**Full-body humanoid robot for research labs**

**Who needs it**
- Robotics groups that study whole-body motion, grasping and learning from human movement. They build the robot themselves from open plans, then modify and repair it.
- About 20 robots a year.

**What it must do**
- Stand, take short, slow steps, bow, and pick things up from a table with two five-fingered hands.
- 66 driven axes in all. Each finger must move on its own.
- Carry 0.3 kg in each hand.
- Reach at least 500 mm from shoulder to fingertip.

**Size and mass**
- 1.2 to 1.6 m tall, so that it works at ordinary tables.
- No more than 20 kg, so that two people can lift it easily.

**What it must fit**
- The lab's 12 V supply: 240 W on average, 45 A at most. The supply's lead ends in an XT90 connector. No battery is wanted.
- The lab's overhead hoist, which catches a fall: two slings of 20 mm webbing, up to 2.5 mm thick.

**Safety and service**
- One stop button on the robot cuts power to every drive, while the computer stays on. Nothing may move again until someone presses start.
- An arm or a leg comes off with hand tools.

**Environment**
- Dry indoor rooms with level floors. No protection against water or dust is needed.

**The maker**
- A small robotics workshop with a lathe, mills, a router, several kinds of 3D printer, a press brake, a welding bench and a laser cutter. Outside firms do casting, moulding, gear cutting, heat treatment, extrusion, spring making and circuit boards.

---

**What one leg has to hold**

I set the height at 1,400 mm, with hips 716 mm, knees 400 mm and ankles 128 mm above the floor. The 66 axes go where a person has them: 7 in each arm, 16 in each hand, 7 in each leg, 3 in the waist and 3 in the neck.

My mass budget is 15 kg: 3.2 kg a leg and 8.6 kg for the rest. The worst case is standing on one leg. The upper body hangs 119 mm inside the hip and the lifted leg 238 mm away, so hip roll holds 9.81 × (8.6 × 0.119 + 3.2 × 0.238) = 17.5 N m. If the robot grows to 17 kg, that is 19.8 N m.

Separate motors, gearboxes, position sensors and drivers on 66 axes would be a wiring project of its own. I use bus servos with all of these inside. Four kinds cover the body: large (2.7 N m rated, 8.3 stall, 300 g), medium (1.6 and 4.9, 90 g), light (1.0 and 2.9, 60 g) and micro (13 g). Waist roll and waist pitch take two each, which makes 68 servos and 6.6 kg.

**Cords for the long joints, gears for the heavy ones**

Lifting a thigh level takes 9.81 × (1.5 × 0.15 + 1.7 × 0.31) = 7.4 N m, nearly three times a large servo's rating. Hip pitch and knee therefore get a 3:1 braided cord drive, which gives 7.7 N m rated and 23.7 at stall. More ratio would be welcome, but the servo reads only one turn when power returns. The hip swings 115 degrees plus 1.5 at each end, so 3:1 uses 354 degrees and 3.5:1 would need 413. A lug on each large pulley runs in a slot that enforces this. The ankle has the same drive at 2.5:1, and its cord lets the servo sit 177 mm up the shin. At stall the cord pulls 8.3 / 0.0165 = 503 N, against 4 kN for the braid.

Hip roll needs 7.5:1. With the same small pulley, a cord would want a wheel of about 245 mm. I use spur gears of module 1, with 12 teeth driving a sector of a 90-tooth wheel, for 19.2 N m rated. The servo is limited to 60% of stall, or 35.5 N m at the joint. That puts 35.5 / 0.045 = 790 N on a tooth 10 mm wide, about 240 MPa at its root, so these gears are hardened steel. A range of 50 degrees would turn the servo 50 × 7.5 = 375, more than the one turn it can read. Stop could then leave a limp leg at one end, and Start could drive it the wrong way. So the edges of the hip housing's window meet the bracket and hold the joint to 47 degrees, 47 × 7.5 = 353 at the servo. With 1.5 to spare at each end, that leaves 44 degrees, 15 inward and 29 outward. At the servo's limit an edge takes 35.5 / 0.04 = 890 N, about 5 MPa. Thigh twist and waist pitch have 5:1 stages of the same kind, with medium servos. They give 7.6 N m at each thigh and 15.2 N m at the waist. I estimate needs of 7.2 and 11 N m, still to be tested. With 80 degrees of twist between its stops, 80 × 5 = 400 at the servo, a limp leg could be misread and driven the wrong way there too. The thigh's stops hold it to 71 degrees, 71 × 5 = 355 at the servo, which leaves 68 to use with the same room at each end.

Apart from the fingers, the other joints have no reduction. Waist roll has 5.4 N m for a 15-degree lean that takes about 3.3 with the arms hanging. Waist yaw has 2.7 N m and turns about a nearly vertical axis, so weight gives it little torque. The neck's 1.6 N m moves a head of 0.7 kg. Ankle roll's 2.7 N m lets a load of 17 kg wander about 16 mm sideways. The toe's floor reaches back under its axis, so the robot rolls off on the floor and not on the toe's servo.

Servo shafts should not carry the body. Twist joints run in 40 x 52 x 7 bearings: one or two in neck and arms, and two with a 14 mm spacer at thighs and waist yaw. Both hip pulleys turn on one 10 mm steel shaft, each on two bearings 34 mm apart. An estimated 9 N m of bending puts 265 N on each bearing and about 92 MPa in the shaft.

**Arms and sixteen motors a hand**

The arm's links add up to 593 mm from shoulder to fingertip. Light servos go into forearm and wrist, where mass costs the shoulder most. The wrist needs about 0.7 N m with its load, and has 1.0.

Sixteen micro servos do not fit in a palm. Beyond the wrist servo there are 57 mm, enough for two rows of six. Eight go into the palm for flexing and spreading the fingers. Eight go into the forearm for the curls and the thumb, and pull through lined steel coils, so that wrist motion does not pull the lines. A finger flexes with 0.15 N m rated, or 2 N at its pad. The thumb presses with about 1.3 N, so 0.3 kg must lie on hooked fingers or the palm; a fingertip pinch will not hold it continuously.

**Making twenty a year**

Moulds for dozens of shapes make no sense when most are needed 20 to 40 times a year. Most pieces are filament-printed PETG, laid so that the main load runs along the layers. Pieces that would have their layers across the load, or supports on a bearing's seat, are sintered in PA12. Every printed seat is open on one side, with a shoulder, a lead-in and 0.08 mm of press. Pinions are 16MnCr5, hobbed and case-hardened; sectors are 42CrMo4, laser-cut, hobbed and induction-hardened. Soles are laser-cut rubber.

**Power, leads and the order of building**

If leads ran from servo to servo, the first plug would carry a whole limb's stall current. Each servo has its own lead instead. The chest board has 24 fused outlets for servos, and trunks feed a six-way board in each arm and a sixteen-way board in each forearm. Leads cross shoulders and hips in slack loops. The supply passes a 50 A fuse and a contactor. Stop opens its coil, an auxiliary contact holds it, and the computer is fed from ahead of it.

Assembly starts with the shaft pressed into the pelvis, then hip drives, waist, chest frame and head. Legs and arms follow, then the power board and the chest covers. A leg comes off after its pinion bridge, pivot strap, hip axle and rear cover; an arm comes off at the horn screws of its spread servo. The limb's leads are unplugged first.

**Against the brief**

The model that follows doesn't have the stronger shoulders and elbows that the payload needs. Its release waits for sling bars, chest frame and waist that are proven in a fall, and for stronger arms, unless the bent ones pass their test and the labs agree to carry the load only that way. They haven't agreed to that yet.

- 66 axes, each finger separate: met.
- Height: met, 1,400 mm of 1,200 to 1,600.
- Mass: met on paper. The budget is 15 kg and the pieces add up to about 17 kg, against 20 allowed. Weigh a large servo first, as fifteen of them make 4.5 kg.
- Reach: met, 593 mm for at least 500.
- Payload: missed with the arm straight out. The empty arm takes an estimated 3.5 N m of the spread servo, already more than its 1.6 rated. The load adds 0.3 × 9.81 × 0.465 = 1.4 N m, which brings it to the 4.9 N m stall. With upper arms down and forearms sloping 45 degrees the elbow takes about 1.5 N m with the load on the palm, hardly less than its 1.6 rated, so carrying it there is to be tested. To hold it straight out, shoulder pitch and spread must be rated for at least 4.9 N m and the elbow for 1.5 / 0.71 = 2.1; gears or larger servos, and their weight, have to be worked out.
- Standing, bowing and picking things up: to be tested. The waist bows 30 degrees and gives 15.2 N m for an estimated 11. Getting 0.3 kg from the table onto the palm has to be tried; if it fails, thumb and fingers need stronger servos.
- Short steps: to be tested. At 17 kg the ankle takes 17 × 9.81 × 0.105 = 17.5 N m as the heel lifts, against 6.4 rated and 19.6 at stall. A bent knee on one leg takes about 10 N m against 7.7 rated. Hip roll, and hip pitch with the thigh lifted level, would also be a little over their ratings. These are loads for moments, not for standing still. If a servo stalls or overheats, the ankle must get more ratio, for which its 73 degrees between stops leave room, and hips, thighs and knees stronger servos.
- Supply: the XT90 inlet fits. 240 W and 45 A depend on the controller sharing out torque: to be tested. Its current limits have to be worked out first, as a 50 A fuse doesn't enforce 45.
- Hoist: the slings fit. Two bars in the chest frame have slots 21 mm wide and 3.5 mm deep for the webbing. Their strength in a fall is to be tested, and so is that of the printed frame and the waist, from which the legs hang. The jerk of 17 kg falling through the slings' slack has to be worked out; whichever part fails it must be strengthened.
- Stop and start: met by the circuit.
- Limbs off with hand tools: met on paper, to be tried on the first build.
- Building and repair by the labs: not shown yet. Bearings, dowels and hinge pins are pressed in, so the plans must name the tools.
- Dry rooms: met, as no protection is asked; only the large bearings are shielded, and the joints are unsealed.
- Twenty a year: not shown. There are no moulds to make, but the hours of printing and assembly have to be worked out.

There are no brakes, so the robot goes limp without power and walks only under its slings. It must stand and bow under them too, since Stop drops it in any pose. Some outer shapes meet in the corners of their ranges. The controller must keep waist yaw within 20 degrees in a bow, limit the head's nod to 15 degrees when it is turned more than 10, and spread an arm by 15 degrees or more when it is raised past 100.

design.py (build123d, millimetres) builds the pieces and their assembly, and ends with product, the parts list, where each made piece names the folder of its shop programs. Its other words: bodies: what moves as one, the first standing still; joins: how the copies of a body hold; joints: a tree, each at 0 in the pose drawn; loops: pins that close a linkage; couples: gears, screws, belts and cables; cables: drawn only; order: each copy with the way it comes from, and how far; show: about six seconds of the product at work; yearly: how many are made in a year; spec: the ratings, loads, sizes and flows of such a product; drives: what moves each axis; tools: tool points with their payload; balances: it walks, flies, swims or balances. Part 1 of 6:

FILE: design.py
"""A printed full-body humanoid with 66 servo axes.

Each link's pieces are drawn about that link's joint, standing straight: z up, -y forward, +x to the robot's left.
The left limbs are drawn, and the right ones mirror them.
"""

import math
from collections import defaultdict, namedtuple
from functools import cache

from build123d import *


ADD, CUT, KEEP = Mode.ADD, Mode.SUBTRACT, Mode.INTERSECT
X, Y, Z = Vector(1, 0, 0), Vector(0, 1, 0), Vector(0, 0, 1)
HERE = Location()

# ---------------------------------------------------------------- standard parts and fits
WALL, COVER_WALL = 2.5, 2  # shells, and the covers that carry nothing
BORE_LIGHT = 30  # the inside of a hub for a twist bearing
PLAY = 0.2  # round a servo in its bay, each side
PRESS, PIN_PRESS = 0.08, 0.02  # on the diameter; a print strays further, so each bearing is also shut in between two shoulders
PIN_PLAY, PIN_FLOAT = 0.05, 0.5  # round a locating pin, and to each end of its slot
LEAD_IN, SEAM = 0.6, 0.8  # a seam is a groove half as deep as it is wide
GAP = 1  # between links that turn on each other
LEAD_HOLE = 11.5  # passes a bus plug of 10 x 4

# grip: what is clamped under the head; clear, pilot, room: holes for the shank, the thread and the head
Screw = namedtuple("Screw", "name d length head high grip clear pilot room")
SERVO_SCREW = Screw("Servo screw", 2, 6, 4, 1.6, 2, 2.4, 0, 4.6)
HORN_SCREW = Screw("Horn screw", 3, 8, 5.7, 1.65, 4.5, 3.4, 0, 6.4)
MOUNT_SCREW = HORN_SCREW._replace(grip=2.5)
CAP_SCREW = Screw("Cap screw", 3, 12, 5.7, 1.65, 8.5, 3.4, 0, 9)
FRAME_SCREW = Screw("Frame screw", 2.9, 13, 5.5, 2.4, 4, 3.3, 2.3, 6.4)
COVER_SCREW = Screw("Cover screw", 2.9, 9.5, 5.5, 2.4, 2.5, 3.3, 2.3, 6.4)
SMALL_SCREW = Screw("Small screw", 2.2, 6.5, 4.2, 1.8, 1.6, 2.6, 1.7, 4.8)
PIVOT_BOLT = Screw("Pivot bolt", 8, 25, 14, 4.4, 0, 8.3, 0, 17)
HIP_AXLE = Screw("Hip axle", 8, 80, 14, 4.4, 0, 8.3, 0, 17)
SHAFT_SCREW = Screw("Shaft screw", 6, 10, 10.5, 3.3, 0, 6.4, 0, 13)
AXLE_BOLT = Screw("Axle bolt", 8, 80, 13, 8, 0, 8.3, 0, 16.5)
SECTOR_SCREW = HORN_SCREW._replace(grip=3.5)
TWIST_SCREW = CAP_SCREW._replace(room=HORN_SCREW.room)
SPACER_SCREW = COVER_SCREW._replace(grip=5.5)
Nut = namedtuple("Nut", "d flats high collar")  # collar: the nylon insert above the hexagon
PIVOT_NUT, AXLE_NUT, TENSION_NUT = Nut(8, 13, 6.8, 0), Nut(8, 13, 6.8, 2.4), Nut(6, 10, 5.2, 0)
DOWEL_D, DOWEL_LONG = 6, 12  # ISO 2338
BOLT_WASHER, SHAFT_WASHER = (8.4, 16, 1.6), (6.4, 12, 1.6)  # ISO 7089 M8 and M6

# ring: outside of the inner ring; land: inside of the outer ring's face
Bearing = namedtuple("Bearing", "name bore outside width ring land")
PIVOT_BEARING = Bearing("Pivot bearing", 8, 22, 7, 12.5, 19)  # 608
STRUT_BEARING = Bearing("Strut bearing", 10, 19, 5, 12.9, 16.5)  # 6800
PINION_BEARING = Bearing("Pinion bearing", 8, 16, 5, 10.6, 14)  # 688
HUB_BEARING = Bearing("Hub bearing", 30, 42, 7, 33.5, 39)  # 6806
TWIST_BEARING = Bearing("Twist bearing", 40, 52, 7, 43.5, 49)  # 6808
TWIST_PAIR = TWIST_BEARING._replace(width=2 * TWIST_BEARING.width)  # two side by side, where an arm's weight bends the joint
SPACER_D, SPACER_HIGH, RETAINER_THICK = TWIST_BEARING.outside - PLAY, 14, 3
TWIST_STACK = TWIST_BEARING._replace(width=TWIST_PAIR.width + SPACER_HIGH)  # two and a spacer, where the body's does: 16 N m put 760 N on each

# A servo's output is the z axis and its tail points to -y. half: half the case's height; face: where the horn ends;
# mount: its two tail holes; socket: where the bus plugs go in at both sides; rated, stall in N m; speed in degrees a second
Servo = namedtuple("Servo", "name width head tail half face horn circle mount screw socket twin rated stall speed")
LARGE = Servo("Large servo", 34, 17, 45, 23.5, 27.5, 27, 20, (14, -41), MOUNT_SCREW, -30, False, 2.7, 8.3, 360)
MEDIUM = Servo("Medium servo", 25, 10, 35, 17.5, 20.5, 20, 14, (9, -31), SERVO_SCREW, -23, True, 1.6, 4.9, 450)
LIGHT = MEDIUM._replace(name="Light servo", rated=1, stall=2.9, speed=270)  # in forearm and wrist, where weight costs the shoulder most
HORN_SUNK = 1.2  # a horn's back lies this far below the case's face; its holes are tapped through
MICRO_WIDTH, MICRO_HEAD, MICRO_TAIL, MICRO_HIGH = 12, 6, 17, 25  # its top face is z = 0
MICRO_HORN, MICRO_FACE, MICRO_NOTCH, MICRO_DRIVE = 8, 1.8, 4, (6.5, 1.2)  # the horn is trimmed to a hexagon: its flats and height
MICRO_PLUG = (11, 5)  # passes the plug on its lead
MICRO_RATED, MICRO_STALL, MICRO_SPEED = 0.075, 0.23, 600  # it turns through 300 degrees
PIVOT_BACK = 42  # from the middle of the ankle's roll servo to the bearing behind it
CAP_D, CAP_HIGH = 27, 10.5

# ---------------------------------------------------------------- skeleton
HIP_HIGH = 716
HIP_CENTRE = Vector(119, 0, -8)  # each joint from the one before it
THIGH_TOP = Vector(5, 0, -103)
KNEE = Vector(17, 0, -205)
ANKLE = Vector(0, 0, -272)
ANKLE_ROLL = Vector(0, 0, -55)
TOE = Vector(0, -105, -45)
WAIST_ROLL = Vector(0, 0, 40)
WAIST_PITCH = Vector(0, 0, 112)
CHEST_SIDE, CHEST_FLOOR, CHEST_TOP, CHEST_DEEP = 97, 68, 252, 50
SHOULDER_ROOT = Vector(CHEST_SIDE, 0, 172)
SHOULDER = Vector(107, 0, 0)
ARM_TWIST = Vector(0, 0, -118)
ELBOW = Vector(0, -12, -92)  # ahead of both links, so that the arm folds
FOREARM_TWIST = Vector(0, 12, -30)
WRIST_YAW = Vector(0, 0, -123)
WRIST_PITCH = Vector(0, 0, -32)
NECK = Vector(0, 0, 299)
NECK_CRANK, NECK_PITCH, NECK_LEVER = Vector(0, 0, 27), Vector(0, 0, 58), 24
NECK_ROLL = Vector(0, 0, 76)

POSE = {
    "shoulder pitch": (2, 2), "shoulder spread": (20, 14), "arm twist": (-20, -7), "elbow": (47, 43),
    "forearm twist": (2, -12), "wrist yaw": (16, 19), "wrist pitch": (-9, -6),
    "index flex": (73, 74), "index curl": (22, 22), "middle flex": (70, 70), "middle curl": (17, 17),
    "ring flex": (46, 48), "ring curl": (16, 15), "little flex": (8, 8), "little curl": (55, 55),
    "thumb opposition": (32, 30), "thumb base": (56, 54), "thumb middle": (32, 30), "thumb tip": (20, 20),
    "neck yaw": (5, 5),
}

# ---------------------------------------------------------------- cord drives
PULLEY_WIDE, GROOVE_WIDE, DRIVE_WIDE, FLANGE_HIGH = 13, 5, 6.8, 3.5  # the small pulley holds 500 degrees of cord, three turns wide, for 345 of travel
# These ratios suit short, slow steps under slings: on one leg a knee bent 38 degrees takes 10 N m of its 24 at stall, and the ankle 18 of its 20 as the heel lifts.
CORD_THICK, CORD_WIDE = 2, 4  # two turns of braid side by side
DRIVE_GROOVE, HIP_GROOVE, KNEE_GROOVE, ANKLE_GROOVE = 31, 97, 97, 80  # diameters at the groove's floor
TENSION_LONG, TENSION_NUT_IN, SLIDER_TRAVEL = 12, 4, (12.4, 20)  # the set screw; its nut and its dowel from the groove: 10 mm of cord are taken up
CORD_ANCHOR, DRIVE_ANCHOR, EYE_ROOM = (15, 12.5), 11, 10.4  # the dowels that hold the cords' eyes, from the groove's foot and from the small pulley's axis
SLIDER = (0, PLAY + TENSION_LONG + DOWEL_D / 2)
DOWEL_FLOOR, LID_SCREW, LID_HOLES, PLUG_PLAY = 0.8, SMALL_SCREW._replace(grip=0.8), ((-15.5, 14), (13, 20.5)), 0.15  # both dowels stand on a floor, under a lid
HIP_CLOCK, KNEE_CLOCK, ANKLE_CLOCK = 55, -60, 0  # the cord's ends lie opposite the small pulley at the middle of the range
HIP_PITCH_RANGE, KNEE_RANGE, ANKLE_PITCH_RANGE = (-25, 90), (0, 110), (-35, 35)
# A lug behind each large pulley runs in a slot, whose ends keep a limp joint's servo within the one turn that it reads
# inner, outer: the lug's radii; half: half its arc; deep: its reach into the slot; clock: its angle from the spoke opposite the cord's ends
EndStop = namedtuple("EndStop", "inner outer half deep clock")
HIP_STOP, KNEE_STOP, ANKLE_STOP = EndStop(26, 37, 13, 4.5, 0), EndStop(25, 33, 18, 6, 180), EndStop(25, 35, 13, 4.5, 0)
END_PAST, END_PLAY = 1.5, 0.5  # degrees past each end of the range, and the room round the lug
STAGE_SHARE, TENDON_SHARE = 0.95, 0.8  # of the torque, that a cord or gear stage and a tendon pass on
HEX_FLATS, HEX_TAPER, HEX_DEEP, HEX_PRESS = 25, 0.25, 12, 0.04  # a taper of 1 in 4, which the axle bolt draws home
HIP_PULLEY_X = 37
HIP_DRIVE = (88, 30)  # y, z of each small pulley from its large one
KNEE_DRIVE = (8, 80)
ANKLE_DRIVE = (8, 177)
FORK_HALF, CHEEK_THICK = 29, 9  # the lower link of knee and ankle, and the cheek outside it
LEG_PULLEY_X = FORK_HALF + GAP + CHEEK_THICK + GAP
STRUT_THICK, STRUT_POST, STRUT_RIB = 6, 29, 12
STRUT_LYING, FACE_LYING = Rot(0, 0, -90), Rot(0, 90, 0)  # long pieces are drawn along x, the long side of the printer's bed

# ---------------------------------------------------------------- hip roll gears: on one leg the joint holds 19 N m, and the servo's rated torque gives 19.2
MODULE, PINION_TEETH, WHEEL_TEETH, GEAR_SHIFT, BACKLASH, PRESSURE_ANGLE = 1, 12, 90, 0.3, 0.2, 20
GEAR_WIDE, GEAR_CENTRES = 10, MODULE * (WHEEL_TEETH + PINION_TEETH) / 2
SECTOR_TEETH, SECTOR_IN = 17, 25  # the teeth that are cut of the whole wheel's, and the inner radius
SECTOR_HALF = SECTOR_TEETH * 180 / WHEEL_TEETH
SECTOR_HOLES = [(31, angle) for angle in (-22, 0, 22)]  # radius, and angle from its middle
FLANGE_THICK, PINION_FLATS, PINION_NECK, PINION_CHAMFER = 4, 8, 10, 0.4
HEX_PLAY = 0.06  # each pinion's hexagon slides in its flange, so that no press bears on a servo
FLANGE_SCREW = HORN_SCREW._replace(grip=FLANGE_THICK, clear=3.1)
PINION_FACE = (6, 17)  # where its teeth start and end, from the horn
PINION_STUB, PINION_SEAT = (17.5, 17.5 + PINION_BEARING.width), PINION_BEARING.bore + 0.01  # ground to m5
HIP_ROLL_RANGE, HIP_SERVO_Y = (-15, 29), 7  # at -15 the sole comes under the body's middle; the stops keep the servo within the one turn that it reads
HIP_ROLL_LIMIT = 0.6  # of its stall torque, as the servo is set: 35 N m at the joint, 240 MPa at the teeth's roots

# ---------------------------------------------------------------- thigh twist and waist pitch gears
# A medium servo gives 7.6 N m rated through them: a stance leg bent 45 degrees asks 7.2 of its twist, and the loaded chest 11 of its two.
TWIST_TEETH, TWIST_SECTOR_TEETH, TWIST_GEAR_WIDE = 60, 16, 6
TWIST_CENTRES, TWIST_HALF = MODULE * (TWIST_TEETH + PINION_TEETH) / 2, TWIST_SECTOR_TEETH * 180 / TWIST_TEETH
TWIST_FLATS, TWIST_NECK, TWIST_FACE = 6, 8, (6, 13)
TWIST_STUB = (13.5, 13.5 + PINION_BEARING.width)
TWIST_LIMIT = 0.6  # 14 N m at the joint, 240 MPa at the teeth's roots
DOG_RING, DOG_PLAY = (13.5, 19.4), 0.1  # two dogs on a journal's end lie between the wings of retainer and sector
THIGH_TWIST_RANGE, WAIST_PITCH_RANGE = (-34, 34), (-15, 30)
LUG_PAST, LUG_HALF = 5, 15  # a sector's stop lugs: degrees past each end of the waist's range, and half their arc; the thigh's stand END_PAST from its own
LUG_RING, LUG_PLAY = (22.5, 29), 0.5  # the retainer passes inside them; they stand clear of the bearing and of the sector's way in

# ---------------------------------------------------------------- pelvis and waist
PELVIS_HALF, SPINE_FRONT, SPINE_BACK, SPINE_TOP, WING_IN, WING_TOP = 36, 48, 108, 72, 25, 83
# One steel shaft goes through both hip pulleys, each on two bearings 34 apart: 9 N m on one leg put 265 N on each, and 90 MPa in the shaft
HIP_BEARINGS, SHAFT_HALF, SHAFT_WEB, HIP_SLEEVE = (6, 45), 44.5, 4, 26  # the bearings' far faces, the shaft's ends and the web's faces, from the middle
SHAFT_D, SHAFT_TAPPED, SHAFT_DRILL = STRUT_BEARING.bore - 0.01, 10, (5, 13)  # ground to g6, since its inner rings stand still; the tap drill's size and depth
ROLL_SERVO_Y, ROLL_RING, ROLL_WALL = -42.5, 49, (56, 65)  # the rings round both roll bearings, and the wall that holds the rear hub
CRADLE_TOP, CRADLE_FRONT = 67, -76
TENON = (22, 44, CRADLE_TOP - 6)  # the cradle's end in the shield: half its width, its bottom and its top
DRUM_HALF, DRUM_BOTTOM = 82, -44
WAIST_HUB_D, WAIST_HUB_END, TONGUE_TOP = 72, 111, 96
# Lofts: (place along the axis, from and to across it, from and to the other way, fullness: 2 an ellipse, 6 nearly square)
SHIELD_ROWS = [(-44, -7, 7, -86, -79, 2.5), (-38, -17, 17, -89, -77, 3), (-20, -23, 23, -91, -76, 4), (11, -24, 24, -92, -76, 4), (47, -27, 27, -93, -76, 4),
               (84, -30, 30, -93, -78, 3.5), (111, -35, 35, -90, -76, 3.5), (134, -46, 46, -84, -71, 3.5), (152, -58, 58, -76, -64, 3.5), (168, -68, 68, -65, -54, 3.5), (178, -67, 67, -56, -46, 3.5)]
SHIELD_TOP = [(72, 158), (65, 168), (56, 170), (32, 167), (0, 164)]
SHIELD_FIELD = [(0, 158, 40), (58, 165, 3), (37, 132, 80), (25, 98, 120), (19, 30, 4)]  # inside its rim

# ---------------------------------------------------------------- chest, shoulders and head
CHEST_WALL, TRAY_Y = 3, (4, 7)
TETHER_X, TETHER_Y, TETHER_BAR, TETHER_SLOT = (70, 91), -12, 14, 3.5  # a bar for a sling of 20 mm webbing at each side of the collar
CHEST_FRONT_ROWS = [(52, -85, 85, -81, -13, 2.8), (95, -83, 83, -82, -12, 2.8), (135, -84, 84, -84, -10, 2.8), (180, -88, 88, -86, -8, 2.8), (218, -88, 88, -81, -13, 2.8),
                    (240, -88, 88, -69, -25, 2.8), (252, -87, 87, -57, -37, 2.8)]
CHEST_HEM = [(-92, 68), (-55, 71), (-28, 64), (0, 56), (28, 64), (55, 71), (92, 68)]
HEM_LUG = Vector(55, -70, 78)  # where the front's lower screws meet the frame: ahead of the shield's tips as the waist bows and turns
NECKLINE_HALF, NECKLINE_LOW = 66, 229
CHEST_BACK_ROWS = [(68, -90, 90, 24, 70, 4), (115, -92, 92, 16, 78, 4), (170, -93, 93, 14, 80, 4), (220, -93, 93, 19, 75, 4), (252, -90, 90, 34, 60, 4)]
COLLAR_ROWS = [(242, -68, 68, -66, 51, 2.6), (254, -67, 67, -63, 50, 2.6), (267, -60, 60, -51, 47, 2.6), (280, -54, 54, -39, 46, 2.6)]
COLLAR_BAND = [(280, -55.5, 55.5, -41, 47, 2.6), (NECK.Z, -53, 53, -35, 46, 2.6)]
SHOULDER_RIDGE = [(3, 72), (3, 69.5), (64, 18), (64, 51), (28, 59)]  # its tip is blunt, so that it prints
SHOULDER_ROWS = [(0.3, -50, 50, -38, 79, 3.2), (33, -46, 46, -34, 72, 3.2), (65.7, -40, 40, -31, 65, 3.2)]
SHOULDER_HEAD, SHOULDER_SLEEVE = (66, 77), (57, 59)  # the sleeve round the inner bearing: its width and where it starts
SHOULDER_SEAM = ((13, 7), (12, 1))  # height of the upper and the lower shell's edge, at the chest and at the arm
FACE_OUTSIDE = [(0, 78), (24, 78), (44, 78), (58, 71), (68, 53), (76, 30), (80, -1), (76, -35), (64, -67), (47, -99), (26, -122), (0, -132)]
FACE_INSIDE = [(0, 55), (20, 55), (36, 54), (47, 50), (54, 41), (58, 24), (60, 0), (58, -28), (48, -55), (33, -84), (19, -100), (0, -105)]
FACE_LAYERS = [(0, 0.86), (5, 0.98), (11, 1), (17, 0.85), (21, 0.58), (23, 0.25)]  # ahead of the tray, and the share of the rim's width there
FACE_HOLLOW = [(-1, 0.56), (5, 0.72), (11, 0.76), (19, 0.45)]
SCREEN_WIDE, SCREEN_HIGH, SCREEN_THICK, SCREEN_Z = 121, 74, 6, -1
TRAY_FRONT, TRAY_BACK = -72, -60
CARRIER_OUTSIDE = [(0, 103, 14), (22, 87, 30), (38, 84, 10), (38, 44, 30), (67, -12, 40), (56, -62, 6), (38, -44, 16)]
CARRIER_INSIDE = [(26, 70, 18), (28, 42, 30), (55, -12, 14), (46, -32, 10)]
CLIP_LONG, CLIP_HIGH, CLIP_GROOVES, CLIP_PINCH = 6, 4.6, {2.2: 4.2, 3.6: -5}, 0.2  # a lead's thickness, and its place beside the clip's screw

# ---------------------------------------------------------------- arms and hands
YOKE_HALF, YOKE_BASE = 31, (-29, -22)
ARM_D, FOREARM_D = 72, 76
UPPER_ARM_ROWS = [(-118, -36, 36, -36, 36, 2), (-88, -29, 35, -34, 34, 2.2), (-60, -16, 31, -27, 27, 2.4), (-36, -6, 26, -19, 19, 2.6), (-12, 2, 21, -12, 12, 2.6)]
ELBOW_SKIRT = -48
FOREARM_SEAM, KEEPER_THICK = -46, 2.5
MICRO_PITCH = 13.6
FINGERS = {"index": -31.5, "middle": -10.5, "ring": 10.5, "little": 31.5}
PALM_HALF, PALM_FRONT, PALM_BACK, PALM_END = 43, -16, 17.5, -92
PALM_DECK, PALM_ROWS, PALM_STAGGER = -9.5, (-56.5, -81), 1.5
KNUCKLE, KNUCKLE_LONG, KNUCKLE_HORN = Vector(3, 0, -99), 12, (-10.7, 7.7)
FINGER_LINKS = (32, 22, 18)  # the last to the middle of the pad
FINGER_WIDE, FINGER_THICK, TONGUE_WIDE, FINGER_PIN = 12, 11, 5.4, 2
CLEVIS_DEEP, SPUR = 5.6, 3.5  # a spur on each tongue meets the floor of the next link's slot when the joint is straight
EYE, EYE_PITCH, TIP_EYE = 7.3, 2.2, 6.6  # tendons and elastics from a finger's middle line, the elastics from its middle plane, and the eye behind the last pin
EYE_HALF, TENDON_LANE = 1.4, 3.2  # half an eye's thickness, and its side holes from the liner's socket
ELASTIC_X = 14.2
TENDON_ARMS = {"flex": 15, "spread": KNUCKLE_HORN[1], "curl": 18, "opposition": 11, "base": 10, "middle": 11, "tip": 9}  # line taken in for a radian; the curl's bends the tip too
TENDON_HOLE = 1.2  # passes the line
# A liner is a close-wound steel coil lined with PTFE, with a crimped ferrule at each end. That stands in a socket: 4 MPa at the rated pull of 12 N, and 11 at stall
LINER_D, FERRULE_D, LINER_SOCKET, LINER_BEND = 1.6, 2.4, (2.6, 3), 7
SOCKET_LEAN, SOCKET_UP = 55, 0.8  # on a finger it leans toward the palm, to suit the bent joint, and its floor lies above the eye's middle
# Each long tendon turns down over a steel rod and goes through a hollow screw, on which its liner stands. Turning it out tightens the line
TENDON_ROD, ROD_Y, ROD_LUG = (3, 40), 27.8, (5, 8.5)
ADJUSTER, INSERT = Screw("Tendon adjuster", 3, 12, 5.5, 3, 0, 3.4, 0, 6), (4, 4)  # it is drawn half out, and has 4 mm to go each way
ADJUSTER_OUT, ADJUSTER_BORE, CROSS_PLATE = 4, 1, (-104, -100)
FOREARM_TENDONS = {"index curl": {-1: -17.5}, "middle curl": {-1: -3.5}, "ring curl": {1: 3.5}, "little curl": {1: 17.5},  # the side of its spool that each line leaves, and its adjuster's x
                   "thumb tip": {1: -17.5}, "thumb middle": {1: -3.5}, "thumb opposition": {1: 10.5, -1: 3.5}, "thumb base": {-1: 17.5}}
TIP_SHARE = 0.8  # of the curl, at the last joint
PAD_LONG, PAD_WIDE, PAD_THICK, BLADE_THICK = 25, 21, 13, 4
THUMB, THUMB_ROOT = Vector(0, -PALM_HALF, -36), Vector(-10.5, 0, -15)
THUMB_STUB, WASHER_THICK = (6.5, 3.4), 0.8
THUMB_KNOT, THUMB_STOPS, THUMB_EYE, THUMB_ELASTIC_Z = 135, (-26, -21), -6, -44
THUMB_LUG = 3.7  # half its width
SPOOL_D, SPOOL_CORE, SPOOL_HIGH, SPOOL_WELL = 13.2, 11.8, 4, (8.6, 2.2)  # the well's width and floor
SPOOL_RADIUS, SPOOL_LEVEL = 6.2, MICRO_FACE + 2.2  # where the tendon lies; a full curl takes 267 of its 300 degrees

# ---------------------------------------------------------------- legs
HIP_D, HIP_WALL, HIP_FRONT, HIP_RECESS = 94, 4, -45, -33.5
HIP_INSIDE = (-21.5, 35.5)  # between the two roll bearings
THIGH_D, THIGH_SEAM, PLUG_DEEP = 78, -90, 12
KNEE_ROOF = 46
SHIN_SEAM = -155
SHIN_UPPER_ROWS = [(SHIN_SEAM, -39, 12, -38, 26, 2.6), (-125, -42, 13, -42, 27, 2.6), (-90, -42, 13, -42, 27, 2.6), (-56, -41, 13, -41, 26, 2.6)]
SHIN_LOWER_ROWS = [(-228, -47, 33, -36, 30, 3.5), (-214, -46, 17, -34, 27, 3), (-197, -45, 8, -33, 25, 2.6), (-178, -41, 8, -34, 25, 2.6), (SHIN_SEAM, -38, 11, -37, 25, 2.6)]
SHIN_CHEEK_ROWS = [(-322, -52, -22, -14, 14, 3), (-305, -57, -20, -32, 32, 3), (-275, -60, -18, -42, 40, 3), (-245, -56, -14, -40, 35, 3), (-215, -49, -8, -33, 26, 2.6), (-185, -40, -6, -24, 18, 2.4)]
ANKLE_ROOF = 41
ANKLE_SERVO_Y = 3
ANKLE_TENON, ANKLE_TENON_DEEP = 30, 4  # the square end of the roll hub, in the foot's saddle
FOOT_RIB, FOOT_RIB_Y, FOOT_RIB_TOP = 3.2, (-87, -70), -43  # the ribs that take the robot's weight from the toe servo's bay to the walls and the bulkhead
SOLE_THICK, FOOT_BOTTOM = 3, -70
TOE_SEAM, TOE_HEEL, TOE_FLOOR = -122, 4, 5  # the toe's floor ends this far behind its axis, so that the robot rolls off on it
SHOE_PLAN = [(0, -168), (15, -163), (29, -147), (39, -120), (44, -92), (43, -55), (40, 0), (37, 42), (26, 65), (0, 72)]
SHOE_ARCH = [(56, -75), (45, -38), (35, -4), (20, 14), (0, 19)]
SHOE_SIDE = [(-175, -60), (-156, -44, 45), (-122, -35, 50), (-85, -27, 90), (-48, -12, 16), (-41, 24), (47, 24), (52, -4, 30), (76, -48)]

# ---------------------------------------------------------------- boards
BOARD_THICK, STANDOFF = 1.6, 3
HUB_BOARD, HUB_BOARD_HOLES = (44, 40), [(-18.6, 0), (18.6, 0)]
HUB_PLUGS = [(x, y) for y in (13, -13) for x in (-13.5, 0, 13.5)]
HAND_BOARD, HAND_BOARD_HOLES = (62, 46), [(x, y) for x in (-27.5, 27.5) for y in (-19, 19)]
HAND_PLUGS = [(6 * (k - 3.5), y) for y in (16, -16) for k in range(8)]
POWER_BOARD, POWER_BOARD_HOLES = (120, 120), [(side * x, y) for side in (-1, 1) for x, y in ((56, 56), (25, 17.5), (25, -20.5), (56, -56))]
POWER_IN, POWER_BUS = {"plus": (8, -52), "minus": (-8, -52)}, (0, -28)
OUTLET_X, OUTLET_ROWS = (-50.5, -33, -15.5, 15.5, 33, 50.5), {
    46: ("right thigh twist", "right toe", "neck roll", "neck pitch", "neck yaw", "left toe"),
    27: ("right waist pitch", "right shoulder pitch", "waist yaw", "left shoulder pitch", "left waist pitch", "left thigh twist"),
    8: ("right hip roll", "right hip pitch", "front waist roll", "rear waist roll", "left hip pitch", "left hip roll"),
    -11: ("right knee", "right ankle pitch", "right ankle roll", "left ankle roll", "left ankle pitch", "left knee")}
OUTLETS = {name: (x, y) for y, names in OUTLET_ROWS.items() for x, name in zip(OUTLET_X, names)}
TRUNK_OUTLETS = {f"{name} {limb}": (side * x, y) for name, side in (("left", 1), ("right", -1)) for limb, x, y in (("arm", 47, -31), ("hand", 40, -52))}
COMPUTER, COMPUTER_HOLES = (85, 56), [(x, y) for x in (-39, 19) for y in (-24.5, 24.5)]  # the Raspberry Pi pattern, 58 x 49
ADAPTER_HOLES, SENSOR_HOLES = [(-18, -16), (10, 16)], [(-10, 0), (10, 0)]
CONVERTER_HOLES, CONTACTOR_HOLES, INLET_HOLES = [(0, -24), (0, 24)], [(0, -27), (0, 27)], [(-16, 0), (16, 0)]
CONVERTER, MAIN_FUSE_HOLES = (30, 40, 22), [(-31, 0), (31, 0)]


# ================================================================ sketches and features
def on(point, z, y=None):
    """A place at a point, with its z axis, and its y axis if that matters."""
    return Location(Plane(point, z_dir=z) if y is None else Plane(point, x_dir=Vector(y).cross(Vector(z)), z_dir=z))


def leaning(point, angle):
    """Turned about the x direction through a point, so that a cut meets a sloping shell squarely."""
    return Pos(point) * Rot(angle, 0, 0) * Pos(-Vector(point))


def polar(radius, angle):
    return radius * math.cos(math.radians(angle)), radius * math.sin(math.radians(angle))


def disc(d, u=0, v=0):
    with BuildSketch() as sketch:
        with Locations((u, v)):
            Circle(d / 2)
    return sketch.sketch


def oval(wide, high, u=0, v=0):
    with BuildSketch() as sketch:
        with Locations((u, v)):
            Ellipse(wide / 2, high / 2)
    return sketch.sketch


def hexagon(flats):
    with BuildSketch() as sketch:
        RegularPolygon(flats / 2, 6, major_radius=False)
    return sketch.sketch


def poly(*corners):
    """Corners (u, v), or (u, v, radius)."""
    points = [c[:2] for c in corners]
    if sum(a[0] * b[1] - a[1] * b[0] for a, b in zip(points, points[1:] + points[:1])) < 0:
        points.reverse()
    with BuildSketch() as sketch:
        Polygon(*points, align=None)
        for u, v, radius in (c for c in corners if len(c) > 2 and c[2]):
            fillet(sketch.vertices().sort_by_distance((u, v, 0))[0], radius)
    return sketch.sketch


def rect(u0, u1, v0, v1, radius=0):
    return poly((u0, v0, radius), (u1, v0, radius), (u1, v1, radius), (u0, v1, radius))


def both(half):
    """A half outline, and its mirror image about u = 0."""
    return [*half, *((-u, *rest) for u, *rest in half[::-1] if u)]


def curve(half):
    """A smooth closed outline, from its half that starts and ends on u = 0."""
    with BuildSketch() as sketch:
        with BuildLine():
            Spline(*half, tangents=[(1, 0), (-1, 0)], tangent_scalars=(1, 1))
            mirror(about=Plane.YZ)
        make_face()
    return sketch.sketch


def edged(points, to):
    """What lies between a smooth edge and the line v = to."""
    with BuildSketch() as sketch:
        with BuildLine():
            Spline(*points)
            Polyline(points[-1], (points[-1][0], to), (points[0][0], to), points[0])
        make_face()
    return sketch.sketch


def lobe(a, d_a, b, d_b):
    """Two circles and the tangents between them."""
    a, b = Vector(a), Vector(b)
    along = (b - a).normalized()
    turn = math.degrees(math.acos((d_a - d_b) / 2 / (b - a).length))
    left, right = along.rotate(Axis.Z, turn), along.rotate(Axis.Z, -turn)
    with BuildSketch() as sketch:
        with BuildLine():
            ThreePointArc(a + left * d_a / 2, a - along * d_a / 2, a + right * d_a / 2)
            Line(a + right * d_a / 2, b + right * d_b / 2)
            ThreePointArc(b + right * d_b / 2, b + along * d_b / 2, b + left * d_b / 2)
            Line(b + left * d_b / 2, a + left * d_a / 2)
        make_face()
    return sketch.sketch


def hole_and_slot(d):
    """For two locating pins on a line along u: the slot takes up the error in their distance."""
    return disc(d + PIN_PLAY), lobe((-PIN_FLOAT, 0), d + PIN_PLAY, (PIN_FLOAT, 0), d + PIN_PLAY)


def fan(inner, outer, half):
    """Part of a ring, half degrees to each side of the v axis."""
    with BuildSketch() as sketch:
        with BuildLine():
            for radius in (inner, outer):
                CenterArc((0, 0), radius, 90 - half, 2 * half)
            for angle in (90 - half, 90 + half):
                Line(polar(inner, angle), polar(outer, angle))
        make_face()
    return sketch.sketch


def gear_radius(count, shift, modules):
    """So many modules outside the shifted pitch circle: 1 is the tip, and -1.25 the root."""
    return MODULE * (count / 2 + shift + modules)


def tooth(count, shift):
    """An involute tooth on the v axis, in arcs; it gives half the backlash."""
    pressure = math.radians(PRESSURE_ANGLE)
    base, root, tip = MODULE * count / 2 * math.cos(pressure), gear_radius(count, shift, -1.25), gear_radius(count, shift, 1)
    at_base = (math.pi / 2 + 2 * shift * math.tan(pressure) - BACKLASH / 2 / MODULE) / count + math.tan(pressure) - pressure

    def flank(radius, side):
        roll = math.acos(min(base / radius, 1))
        return polar(radius, 90 + side * math.degrees(at_base - math.tan(roll) + roll))

    foot = max(base, root)
    with BuildSketch() as sketch:
        with BuildLine():
            for side in (-1, 1):
                for shares in ((0, 0.15, 0.35), (0.35, 0.65, 1)):
                    ThreePointArc(*(flank(foot + (tip - foot) * share, side) for share in shares))
            Line(flank(tip, -1), flank(tip, 1))
            Polyline(flank(foot, -1), flank(root - 1, -1), flank(root - 1, 1), flank(foot, 1))
        make_face()
    return sketch.sketch


def teeth_of(count, shift, cut):
    """So many teeth of a wheel, evenly to both sides of the v axis."""
    return [Rot(0, 0, 360 / count * (k - (cut - 1) / 2)) * tooth(count, shift) for k in range(cut)]


def across(axis, at):
    """The sketch plane across an axis. X: (y, z); Y: (x, z); Z: (x, y)."""
    return {"X": Plane.YZ.offset(at), "Y": Plane.XZ.offset(-at), "Z": Plane.XY.offset(at)}[axis].location


def pad(axis, outlines, start, end, mode=ADD, at=HERE):
    """Extrudes one sketch, or a list of them, along an axis."""
    faces = [at * across(axis, start) * face for outline in (outlines if isinstance(outlines, list) else [outlines]) for face in outline.faces()]
    extrude(faces, amount=end - start, dir=(at * Pos({"X": X, "Y": Y, "Z": Z}[axis])).position - at.position, mode=mode)


def block(x0, x1, y0, y1, z0, z1, mode=ADD, at=HERE):
    pad("Z", rect(x0, x1, y0, y1), z0, z1, mode, at)


def spun(profile, mode=ADD, at=HERE):
    """Revolves corners (radius, z) about the z axis of a place, or of each in a list."""
    solid = revolve(Plane.XZ * poly(*profile), Axis.Z, mode=Mode.PRIVATE)
    add([place * solid for place in (at if isinstance(at, list) else [at])], mode=mode)


def skin(axis, rows, wall=0, mode=ADD, past=(0, 0)):
    """Lofts rounded sections. With wall it is the room inside, whose ends lie so far past the first and the last row."""
    sections = []
    for k, (at, u0, u1, v0, v1, full) in enumerate(rows):
        half_u, half_v = (u1 - u0) / 2 - wall, (v1 - v0) / 2 - wall
        ways = [polar(1, 15 * n) for n in range(24)]
        reach = [(abs(c) ** full + abs(s) ** full) ** (-1 / full) for c, s in ways]
        points = [((u0 + u1) / 2 + half_u * c * r, (v0 + v1) / 2 + half_v * s * r, 0) for (c, s), r in zip(ways, reach)]
        edge = Edge.make_spline(points, periodic=True, parameters=list(range(25)))
        sections.append(across(axis, at - past[0] * (k == 0) + past[1] * (k == len(rows) - 1)) * Face(Wire([edge])))
    loft(sections, mode=mode)


def relief(axis, rows, high, deep, outline, start, end, at=HERE):
    """The layer from deep under a loft's face to high above it, within an outline seen from the front."""
    with BuildPart() as part:
        skin(axis, rows, -high)
        skin(axis, rows, deep, CUT, (0.2, 0.2))
        pad("Y", outline, start, end, KEEP, at)
    return part.part


def turned(piece, place):
    with BuildPart() as part:
        add(place * piece)
    return part.part


def mirrored(piece):
    with BuildPart() as part:
        add(piece.mirror(Plane.YZ))
    return part.part


# ---------------------------------------------------------------- screws, bays and seats
Fixing = namedtuple("Fixing", "screw places reach")


def fixing(screw, spots, reach=8):
    """Screws at (point on the face where the pieces meet, way out); reach is the room above each head."""
    return Fixing(screw, [on(Vector(point) + Vector(way).normalized() * screw.grip, way) for point, way in spots], reach)


def heads(screw, spots, sunk=1):
    """Screws at (point on the outside, way out)."""
    return Fixing(screw, [on(Vector(point) - Vector(way).normalized() * sunk, way) for point, way in spots], sunk + 3)


def drill(*fixings):
    """Head room and clearance in the upper piece, the pilot hole in the lower."""
    for screw, places, reach in fixings:
        end = -screw.length - 1.5 if screw.pilot else -screw.grip - 0.1
        tip = [(screw.clear / 2, -screw.grip), (screw.pilot / 2, -screw.grip), (screw.pilot / 2, end)] if screw.pilot else [(screw.clear / 2, end)]
        spun([(0, reach), (screw.room / 2, reach), (screw.room / 2, 0), (screw.clear / 2, 0), *tip, (0, end)], CUT, places)


def pilots_through(*fixings):
    """Pilot holes that end just under the far face go on through it, and leave no skin"""
    for screw, places, _ in fixings:
        r, tip = screw.pilot / 2, -screw.length
        spun([(0, tip), (r, tip), (r, tip - 2.5), (0, tip - 2.5)], CUT, places)


def bosses(fixed, d, deep, high=0):
    """A post round each screw, from deep under the meeting face to high above it."""
    low, top = -fixed.screw.grip - deep, high - fixed.screw.grip
    spun([(0, low), (d / 2, low), (d / 2, top), (0, top)], ADD, fixed.places)


def horn_screws(servo, at, reach=8, screw=HORN_SCREW):
    return Fixing(screw, [at * Pos(*polar(servo.circle / 2, 45 + 90 * k), servo.face + screw.grip) for k in range(4)], reach)


def tail_screws(servo, at, reach=10):
    return Fixing(servo.screw, [at * Pos(side * servo.mount[0], servo.mount[1], servo.half + servo.screw.grip) for side in (-1, 1)], reach)


def rear(at):
    """The same servo, seen from its other horn."""
    return at * Rot(0, 180, 0)


def bay_walls(servo, at, head=-13, back=None, wall=3.3):
    """The block round a servo's tail, as far as head."""
    half = servo.width / 2 + PLAY + wall
    outline = poly((-half, head), (-half, -servo.tail - PLAY - wall, 3), (half, -servo.tail - PLAY - wall, 3), (half, head))
    pad("Z", outline, -(back or servo.face - 0.3), servo.face - 0.3, ADD, at)


def bay(servo, at, slide=0, drop=0, leads=(8, 8), reach=10):
    """A servo's pocket. It slides in tail first, or drops in horn first; leads: the length of the plug holes at -x and +x."""
    half, horn = servo.width / 2 + PLAY, servo.horn + 1.5
    block(-half, half, -servo.tail - PLAY, servo.head + PLAY + slide, -servo.half - PLAY - drop, servo.half, CUT, at)
    pad("Z", lobe((0, 0), horn, (0, slide + servo.head), horn) if slide else disc(horn), -servo.face - 0.3 if servo.twin else 0, servo.face + 0.3, CUT, at)
    pad("X", disc(LEAD_HOLE, servo.socket, 0), -half - leads[0], half + leads[1], CUT, at)
    drill(tail_screws(servo, at, reach))


def seat(bearing, at, through=3, mouth=0):
    """A pressed outer ring's bore from z = 0 up, open at the top, on a shoulder that the inner ring clears."""
    r, top = (bearing.outside - PRESS) / 2, bearing.width
    spun([(0, -through), (bearing.land / 2, -through), (bearing.land / 2, 0), (r, 0), (r, top - LEAD_IN), (r + LEAD_IN, top), (r + LEAD_IN, top + mouth + 0.1), (0, top + mouth + 0.1)], CUT, at)


def journal(bearing, at):
    """A pressed inner ring's hub from z = 0 up, and the shoulder that sets the gap."""
    r, top = (bearing.bore + PRESS) / 2, bearing.width
    spun([(0, 0), (r - LEAD_IN, 0), (r, LEAD_IN), (r, top), (bearing.ring / 2, top), (bearing.ring / 2, top + GAP + 1), (0, top + GAP + 1)], ADD, at)


def on_horn(servo, at):
    return at * Pos(0, 0, servo.face)


def on_retainer(servo, at):
    return on_horn(servo, at) * Pos(0, 0, RETAINER_THICK)


def dogs(at, high):
    """Under a journal that starts at a place. They centre and clock the retainer, and drive a sector."""
    def outline(play):
        return fan(DOG_RING[0] + play, DOG_RING[1], 90 - TWIST_HALF - math.degrees(play / DOG_RING[1]))
    for side in (-1, 1):
        place = at * Rot(0, 0, side * 90)
        pad("Z", outline(DOG_PLAY), PLAY + LEAD_IN - high, 0, ADD, place)
        loft([place * Pos(0, 0, PLAY + lead - high) * outline(DOG_PLAY + LEAD_IN - lead) for lead in (0, LEAD_IN)])


def retainer_screws(at, reach):
    """Through the floor of a journal that starts at a place, and through the retainer, into a large horn or a sector."""
    return horn_screws(LARGE, at * Pos(0, 0, -RETAINER_THICK - LARGE.face), reach, TWIST_SCREW)


def geared_servo(at, tail=0):
    """The servo that turns the sector under a journal; the place's y axis points to the pinion, and the tail is turned from the joint's axis."""
    return at * Pos(0, TWIST_CENTRES, -RETAINER_THICK - (sum(TWIST_FACE) + TWIST_GEAR_WIDE) / 2 - MEDIUM.face) * Rot(0, 0, tail)


def stop_lugs(at, ends, outer=LUG_RING[1], past=LUG_PAST):
    """Under a bearing's shoulder; the place's y axis points to the pinion. The sector's wing meets one at each end, while it is still in mesh."""
    lugs = [Rot(0, 0, end + side * (past + TWIST_HALF + LUG_HALF)) * fan(LUG_RING[0], outer, LUG_HALF) for end, side in zip(sorted(ends), (-1, 1))]
    pad("Z", lugs, LUG_PLAY - RETAINER_THICK - TWIST_GEAR_WIDE, -LUG_PLAY, ADD, at)


def spacer_screws(at, angles):
    """Through the housing into the spacer of the stack of bearings that starts at a place."""
    return moved(fixing(SPACER_SCREW, [((*polar(SPACER_D / 2, angle), TWIST_STACK.width / 2), (*polar(1, angle), 0)) for angle in angles], 18), at)


def moved(fixed, by):
    return fixed._replace(places=[by * place for place in fixed.places])


def liner_socket(at, through):
    """z = 0 is its floor, and z points along the liner."""
    r, deep = LINER_SOCKET[0] / 2, LINER_SOCKET[1]
    spun([(0, -through), (TENDON_HOLE / 2, -through), (TENDON_HOLE / 2, 0), (r, 0), (r, deep + 0.1), (0, deep + 0.1)], CUT, at)


def horn_boss(servo, at, high=GAP + 1):
    """Its edge is bevelled, so that a fork leads itself in over both horns."""
    r = servo.horn / 2 + 1
    spun([(0, 0), (r - 1, 0), (r, LEAD_IN), (r, high), (0, high)], ADD, on_horn(servo, at))


def cap_recess(servo, at):
    pad("Z", disc(CAP_D + 1), servo.face + HORN_SCREW.grip, servo.face + 30, CUT, at)


def behind(at):
    """The pivot bearing behind a large servo: z points into the link, the bearing's inner face is at its width."""
    return at * Pos(0, 0, -PIVOT_BACK - PIVOT_BEARING.width)


def pivot_nut(at):
    """In a trap at the back of a large servo's bay."""
    return at * Pos(0, 0, -LARGE.half - 0.7 - PIVOT_NUT.high)


def clip_screw(at):
    return Fixing(SMALL_SCREW._replace(grip=CLIP_HIGH - 2), [at * Pos(0, 0, CLIP_HIGH - 2)], 3)


def board_screws(at, holes):
    return Fixing(SMALL_SCREW, [at * Pos(x, y, BOARD_THICK) for x, y in holes], 3)


# ================================================================ bought parts
def screw_of(screw, drive):
    r, head = screw.d / 2, screw.head / 2
    crown = {"button": [(head, 0.25), (head * 0.78, screw.high * 0.68), (head * 0.45, screw.high)], "cap": [(head, screw.high - 0.8), (head - 0.7, screw.high)],
             "cross": [(head, screw.high * 0.55), (head * 0.64, screw.high)]}[drive]
    tip = [(r * 0.2, -screw.length), (r, 0.8 * screw.d - screw.length)] if screw.pilot else [(r * 0.8, -screw.length), (r, 0.1 * screw.d - screw.length)]
    with BuildPart() as part:
        spun([(0, -screw.length), *tip, (r, 0), (head, 0), *crown, (0, screw.high)])
        arm, half = head * 0.55, screw.d / 9
        cross = poly(*both([(half, arm), (half, half), (arm, half), (arm, -half), (half, -half), (half, -arm)]))
        pad("Z", cross if drive == "cross" else hexagon(screw.d * (0.75 if drive == "cap" else 0.64)), screw.high * 0.45, screw.high, CUT)
    return part.part


def make_servo_screw():
    return screw_of(SERVO_SCREW, "cross")


def make_horn_screw():
    return screw_of(HORN_SCREW, "button")


def make_cap_screw():
    return screw_of(CAP_SCREW, "button")


def make_frame_screw():
    return screw_of(FRAME_SCREW, "cross")


def make_cover_screw():
    return screw_of(COVER_SCREW, "cross")


def make_small_screw():
    return screw_of(SMALL_SCREW, "cross")


def make_pivot_bolt():
    return screw_of(PIVOT_BOLT, "button")


def make_hip_axle():
    return screw_of(HIP_AXLE, "button")


def make_shaft_screw():
    return screw_of(SHAFT_SCREW, "button")


def make_axle_bolt():
    return screw_of(AXLE_BOLT, "cap")


def nut_of(nut):
    bore, flat, corner, bevel, top = nut.d / 2, nut.flats / 2, nut.flats * 0.58, nut.d / 10, nut.high + nut.collar
    collar = [(flat * 0.94, nut.high), (flat * 0.8, top)] if nut.collar else []
    with BuildPart() as part:
        pad("Z", hexagon(nut.flats), 0, top)
        spun([(bore, 0), (flat - 0.05, 0), (corner, bevel), (corner, nut.high - bevel), (flat - 0.05, nut.high), *collar, (bore, top)], KEEP)
    return part.part


def make_pivot_nut():
    return nut_of(PIVOT_NUT)


def washer_of(bore, outside, thick):
    with BuildPart() as part:
        pad("Z", disc(outside), 0, thick)
        pad("Z", disc(bore), 0, thick, CUT)
    return part.part


def make_bolt_washer():
    return washer_of(*BOLT_WASHER)


def make_shaft_washer():
    return washer_of(*SHAFT_WASHER)


def make_axle_nut():
    return nut_of(AXLE_NUT)


def make_tension_nut():
    return nut_of(TENSION_NUT)


def make_tension_screw():
    with BuildPart() as part:
        pad("Z", disc(TENSION_NUT.d), -TENSION_LONG, 0)
        chamfer(part.edges().sort_by(Axis.Z)[0], TENSION_NUT.d / 10)
        pad("Z", hexagon(TENSION_NUT.d / 2), -3.5, 0, CUT)
    return part.part


def pin_of(d, length):
    with BuildPart() as part:
        pad("Z", disc(d), 0, length)
        chamfer(part.edges().filter_by(GeomType.CIRCLE), d / 10)
    return part.part


def make_dowel():
    return pin_of(DOWEL_D, DOWEL_LONG)


def make_finger_pin():
    return pin_of(FINGER_PIN, FINGER_WIDE)


def make_knuckle_pin():
    return pin_of(FINGER_PIN, 18)


def make_rod_pin():
    return pin_of(3, 18)


def make_neck_pin():
    return pin_of(5, 36)


def make_tendon_rod():
    return pin_of(*TENDON_ROD)

def make_tendon_adjuster():
    with BuildPart() as part:
        spun([(ADJUSTER_BORE / 2, -ADJUSTER.length + 0.3), (ADJUSTER_BORE / 2 + 0.3, -ADJUSTER.length), (ADJUSTER.d / 2 - 0.3, -ADJUSTER.length), (ADJUSTER.d / 2, -ADJUSTER.length + 0.3), (ADJUSTER.d / 2, 0),
              (ADJUSTER.head / 2, 0), (ADJUSTER.head / 2, ADJUSTER.high - 0.3), (ADJUSTER.head / 2 - 0.3, ADJUSTER.high), (ADJUSTER_BORE / 2, ADJUSTER.high)])
        pad("Z", hexagon(FERRULE_D + 0.1), 1, ADJUSTER.high, CUT)  # its key's socket takes the ferrule
    return part.part


def make_insert():
    with BuildPart() as part:
        pad("Z", disc(INSERT[0]), -INSERT[1], 0)
        pad("Z", disc(ADJUSTER.d), -INSERT[1], 0, CUT)
    return part.part


def inner_ring(bearing):
    with BuildPart() as part:
        pad("Z", disc(bearing.ring), 0, bearing.width)
        pad("Z", disc(bearing.bore), 0, bearing.width, CUT)
    return part.part


def outer_ring(bearing):
    """With the balls and the two shields, which lie under its faces."""
    bore, land, r, top = bearing.ring / 2 + 0.1, bearing.land / 2, bearing.outside / 2, bearing.width
    with BuildPart() as part:
        spun([(bore, 0.3), (land, 0.3), (land, 0), (r - 0.3, 0), (r, 0.3), (r, top - 0.3), (r - 0.3, top), (land, top), (land, top - 0.3), (bore, top - 0.3)])
    return part.part


def make_pivot_bearing_inner():
    return inner_ring(PIVOT_BEARING)


def make_pivot_bearing_outer():
    return outer_ring(PIVOT_BEARING)


def make_strut_bearing_inner():
    return inner_ring(STRUT_BEARING)


def make_strut_bearing_outer():
    return outer_ring(STRUT_BEARING)


def make_pinion_bearing_inner():
    return inner_ring(PINION_BEARING)


def make_pinion_bearing_outer():
    return outer_ring(PINION_BEARING)


def make_hub_bearing_inner():
    return inner_ring(HUB_BEARING)


def make_hub_bearing_outer():
    return outer_ring(HUB_BEARING)


def make_twist_bearing_inner():
    return inner_ring(TWIST_BEARING)


def make_twist_bearing_outer():
    return outer_ring(TWIST_BEARING)


def faces_of(servo):
    return [HERE, rear(HERE)] if servo.twin else [HERE]


def servo_case(servo):
    half = servo.width / 2
    with BuildPart() as part:
        pad("Z", rect(-half, half, -servo.tail, servo.head, 2), -servo.half, servo.half)
        pad("Z", disc(6.1), -servo.half if servo.twin else 5, servo.half, CUT)
        for at in faces_of(servo):
            pad("Z", disc(servo.horn + 0.6), servo.half - HORN_SUNK - 0.1, servo.half, CUT, at)
            pad("Z", [disc(servo.screw.d, side * servo.mount[0], servo.mount[1]) for side in (-1, 1)], servo.half - 7, servo.half, CUT, at)
        pad("Z", [rect(side * half - 3, side * half + 3, servo.socket - 2.5, servo.socket + 2.5) for side in (-1, 1)], -5, 5, CUT)  # bus sockets
    return part.part


def servo_horn(servo):
    with BuildPart() as part:
        pad("Z", disc(6), -servo.half if servo.twin else 5.1, servo.half)
        for at in faces_of(servo):
            pad("Z", disc(servo.horn), servo.half - HORN_SUNK, servo.face, ADD, at)
            pad("Z", [disc(3), *(disc(3, *polar(servo.circle / 2, 45 + 90 * k)) for k in range(4))], servo.half - HORN_SUNK, servo.face, CUT, at)
    return part.part


def make_large_servo_case():
    return servo_case(LARGE)


def make_large_servo_horn():
    return servo_horn(LARGE)


def make_medium_servo_case():
    return servo_case(MEDIUM)


def make_medium_servo_horn():
    return servo_horn(MEDIUM)


def make_light_servo_case():
    return servo_case(LIGHT)


def make_light_servo_horn():
    return servo_horn(LIGHT)


def make_micro_servo_case():
    with BuildPart() as part:
        pad("Z", rect(-MICRO_WIDTH / 2, MICRO_WIDTH / 2, -MICRO_TAIL, MICRO_HEAD, 1), -MICRO_HIGH, 0)
        pad("Z", disc(4.1), -6, 0, CUT)
        block(-MICRO_NOTCH, MICRO_NOTCH, MICRO_HEAD - 2, MICRO_HEAD, -MICRO_HIGH, MICRO_NOTCH - MICRO_HIGH, CUT)  # its own lead leaves here
    return part.part


def make_micro_servo_horn():
    with BuildPart() as part:
        pad("Z", disc(4), -5.9, 0.3)
        pad("Z", disc(MICRO_HORN), 0.3, MICRO_FACE)
        pad("Z", hexagon(MICRO_DRIVE[0]), MICRO_FACE, MICRO_FACE + MICRO_DRIVE[1])  # drives the spool
        pad("Z", disc(SERVO_SCREW.d), -3, MICRO_FACE + MICRO_DRIVE[1], CUT)
    return part.part


def cord_of(groove, drive):
    """Round both pulleys, from the large one's middle."""
    # Two cords, one for each way, with a spliced eye at both ends, which lies on a dowel in each pulley. Drawn as a closed loop
    far = (0, math.hypot(*drive))
    with BuildPart() as part:
        pad("Z", lobe((0, 0), groove + 2 * CORD_THICK, far, DRIVE_GROOVE + 2 * CORD_THICK), -CORD_WIDE / 2, CORD_WIDE / 2)
        pad("Z", lobe((0, 0), groove, far, DRIVE_GROOVE), -CORD_WIDE, CORD_WIDE, CUT)
    return part.part


def make_hip_cord():
    return cord_of(HIP_GROOVE, HIP_DRIVE)


def make_cord_end():
    """What lies of the tensioned cord inside a large pulley: from the groove round the sliding dowel to its eye on the pressed one."""
    radius, rise, fall, run = (DOWEL_D + CORD_THICK) / 2, 55, -25, 11
    with BuildPart() as part:
        with BuildSketch(Plane.XY.offset(-CORD_THICK / 2)):
            with BuildLine():
                bight = CenterArc(SLIDER, radius, 90 + fall, rise - fall)
                PolarLine(bight @ 0, run, fall)
                back = PolarLine(bight @ 1, run, 180 + rise)
                TangentArc(back @ 1, back @ 1 + Vector(-0.8, -2.6), tangent=back % 1)
            trace(line_width=CORD_THICK)
            with Locations(CORD_ANCHOR):
                Circle(radius + CORD_THICK / 2)
                Circle(DOWEL_D / 2, mode=CUT)
        extrude(amount=CORD_THICK)
    return part.part


def make_knee_cord():
    return cord_of(KNEE_GROOVE, KNEE_DRIVE)


def make_ankle_cord():
    return cord_of(ANKLE_GROOVE, ANKLE_DRIVE)


def make_screen():
    with BuildPart() as part:
        pad("Y", rect(-SCREEN_WIDE / 2, SCREEN_WIDE / 2, -SCREEN_HIGH / 2, SCREEN_HIGH / 2, 2), 0, SCREEN_THICK)
        pad("Y", rect(26, 42, -26, -16), SCREEN_THICK, SCREEN_THICK + 5)  # USB-C socket
    return part.part


def module_of(size, holes, parts):
    """A bought board with its holes, and its larger parts as (x0, x1, y0, y1, height)."""
    with BuildPart() as part:
        pad("Z", rect(-size[0] / 2, size[0] / 2, -size[1] / 2, size[1] / 2, 2), 0, BOARD_THICK)
        pad("Z", [disc(2.7, *hole) for hole in holes], 0, BOARD_THICK, CUT)
        for *where, high in parts:
            block(*where, BOARD_THICK, BOARD_THICK + high)
    return part.part


def make_computer():
    return module_of(COMPUTER, COMPUTER_HOLES, [(23, 44, -26, -11, 14), (27, 44, -7, 7, 16), (27, 44, 11, 25, 16), (-26, 6, -14, 16, 10), (-35, 15, 22, 27, 8), (-35, -26, -29, -21, 3)])


def make_bus_adapter():
    return module_of((50, 40), ADAPTER_HOLES, [(-26, -18, -5, 5, 3), (-6, 6, -6, 6, 2), (16, 22, -14, 14, 7)])


def make_inertial_sensor():
    return module_of((26, 20), SENSOR_HOLES, [(-3, 3, -3, 3, 1.5), (-4, 4, 5, 10, 4)])


def converter_of(wide, long, high):
    """A finned module with two lugs."""
    with BuildPart() as part:
        pad("Z", rect(-wide / 2, wide / 2, -long / 2, long / 2, 3), 0, high)
        pad("Z", rect(-5, 5, -28, 28, 3), 0, BOARD_THICK)
        pad("Z", [disc(2.7, *hole) for hole in CONVERTER_HOLES], 0, BOARD_THICK, CUT)
        pad("Y", [rect(x - 1, x + 1, high - 5, high) for x in (-7.5, -2.5, 2.5, 7.5)], -long / 2, long / 2, CUT)
    return part.part


def make_hand_converter():
    return converter_of(*CONVERTER)


def make_logic_converter():
    return converter_of(26, 34, 20)


def make_contactor():
    with BuildPart() as part:
        pad("Z", rect(-17, 17, -22, 22, 2), 0, 32)
        pad("Z", rect(-6, 6, -32, 32, 3), 0, COVER_SCREW.grip)
        pad("Z", [disc(3.4, *hole) for hole in CONTACTOR_HOLES], 0, COVER_SCREW.grip, CUT)
        pad("Z", [disc(5, x, -12) for x in (-9, 9)], 32, 40)  # load studs
        pad("Z", [rect(x - 2.4, x + 2.4, 17.6, 18.4) for x in (-12, -4, 4, 12)], 32, 40)  # tabs of the coil and of the auxiliary contact
    return part.part


def make_main_fuse():
    """A holder with a bolt-down fuse between two studs."""
    with BuildPart() as part:
        pad("Z", rect(-26, 26, -9, 9, 2), 0, 10)
        pad("Z", rect(-36, 36, -5, 5, 3), 0, COVER_SCREW.grip)
        pad("Z", [disc(3.4, *hole) for hole in MAIN_FUSE_HOLES], 0, COVER_SCREW.grip, CUT)
        pad("Z", rect(-8, 8, -6, 6, 1), 10, 17)
        pad("Z", [disc(5, x) for x in (-15, 15)], 10, 20)
    return part.part


def make_start_button():
    """The panel's outer face is z = 0."""
    with BuildPart() as part:
        spun([(0, -18), (5, -18), (5, -11), (6, -11), (6, 0), (7.5, 0), (7.5, 2), (4.5, 2), (4.5, 3.5), (0, 3.5)])
    return part.part


def make_stop_button():
    """The panel's outer face is z = 0."""
    with BuildPart() as part:
        spun([(0, -26), (7, -26), (7, -12), (8, -12), (8, 0), (11, 0), (11, 4), (6, 4), (6, 11), (15, 11), (15, 16), (12, 18), (5, 19), (0, 19)])
    return part.part


def make_stop_button_nut():
    with BuildPart() as part:
        pad("Z", hexagon(19), 0, 3)
        pad("Z", disc(16), 0, 3, CUT)
    return part.part


def make_fuse_holder():
    """The panel's outer face is z = 0."""
    with BuildPart() as part:
        spun([(0, -24), (5, -24), (5, -11), (6, -11), (6, 0), (7.5, 0), (7.5, 2.5), (5.5, 2.5), (5.5, 8), (0, 8)])
    return part.part


def make_fuse_holder_nut():
    with BuildPart() as part:
        pad("Z", hexagon(15), 0, 3)
        pad("Z", disc(12), 0, 3, CUT)
    return part.part


def make_start_button_nut():
    return make_fuse_holder_nut()


def make_power_inlet():
    """XT90E-M panel plug; the panel's outer face is z = 0."""
    with BuildPart() as part:
        pad("Z", rect(-21, 21, -8, 8, 4), 0, COVER_SCREW.grip)
        pad("Z", rect(-11.5, 11.5, -6, 6, 2), -18, 5)
        pad("Z", rect(-10.3, 10.3, -4.8, 4.8, 1.5), -8, 5, CUT)
        pad("Z", [disc(4.5, x) for x in (-5.5, 5.5)], -22, 2)
        pad("Z", [disc(3.4, *hole) for hole in INLET_HOLES], 0, COVER_SCREW.grip, CUT)
    return part.part


# ================================================================ pulleys: z is the axis, from the inner face outward
def rim_of(groove, wide):
    """The flanged rim."""
    r, flange, side = groove / 2, groove / 2 + FLANGE_HIGH, (PULLEY_WIDE - wide) / 2
    spun([(0, 0), (flange - 0.8, 0), (flange, 0.8), (flange, side - 0.4), (r, side), (r, PULLEY_WIDE - side), (flange, PULLEY_WIDE - side + 0.4), (flange, PULLEY_WIDE - 0.8), (flange - 0.8, PULLEY_WIDE), (0, PULLEY_WIDE)])


def groove_foot(groove):
    """Where the cords go into a large pulley; y points to its axis."""
    return Pos(0, -groove / 2)


def cord_pocket(play=0.0):
    """Round the sliding dowel, from the groove's foot."""
    nut, end = TENSION_NUT_IN + TENSION_NUT.high + PLAY, SLIDER_TRAVEL[1] + EYE_ROOM / 2
    with BuildSketch() as sketch:
        add(poly((-11.5, 5), (-7.5, 5), (-7.5, nut, 2), (8, nut), (10, 16), (5.5, end, 5), (-5.5, end, 5), (-11.5, 12, 3)))
        if play:
            offset(amount=-play)
    return sketch.sketch
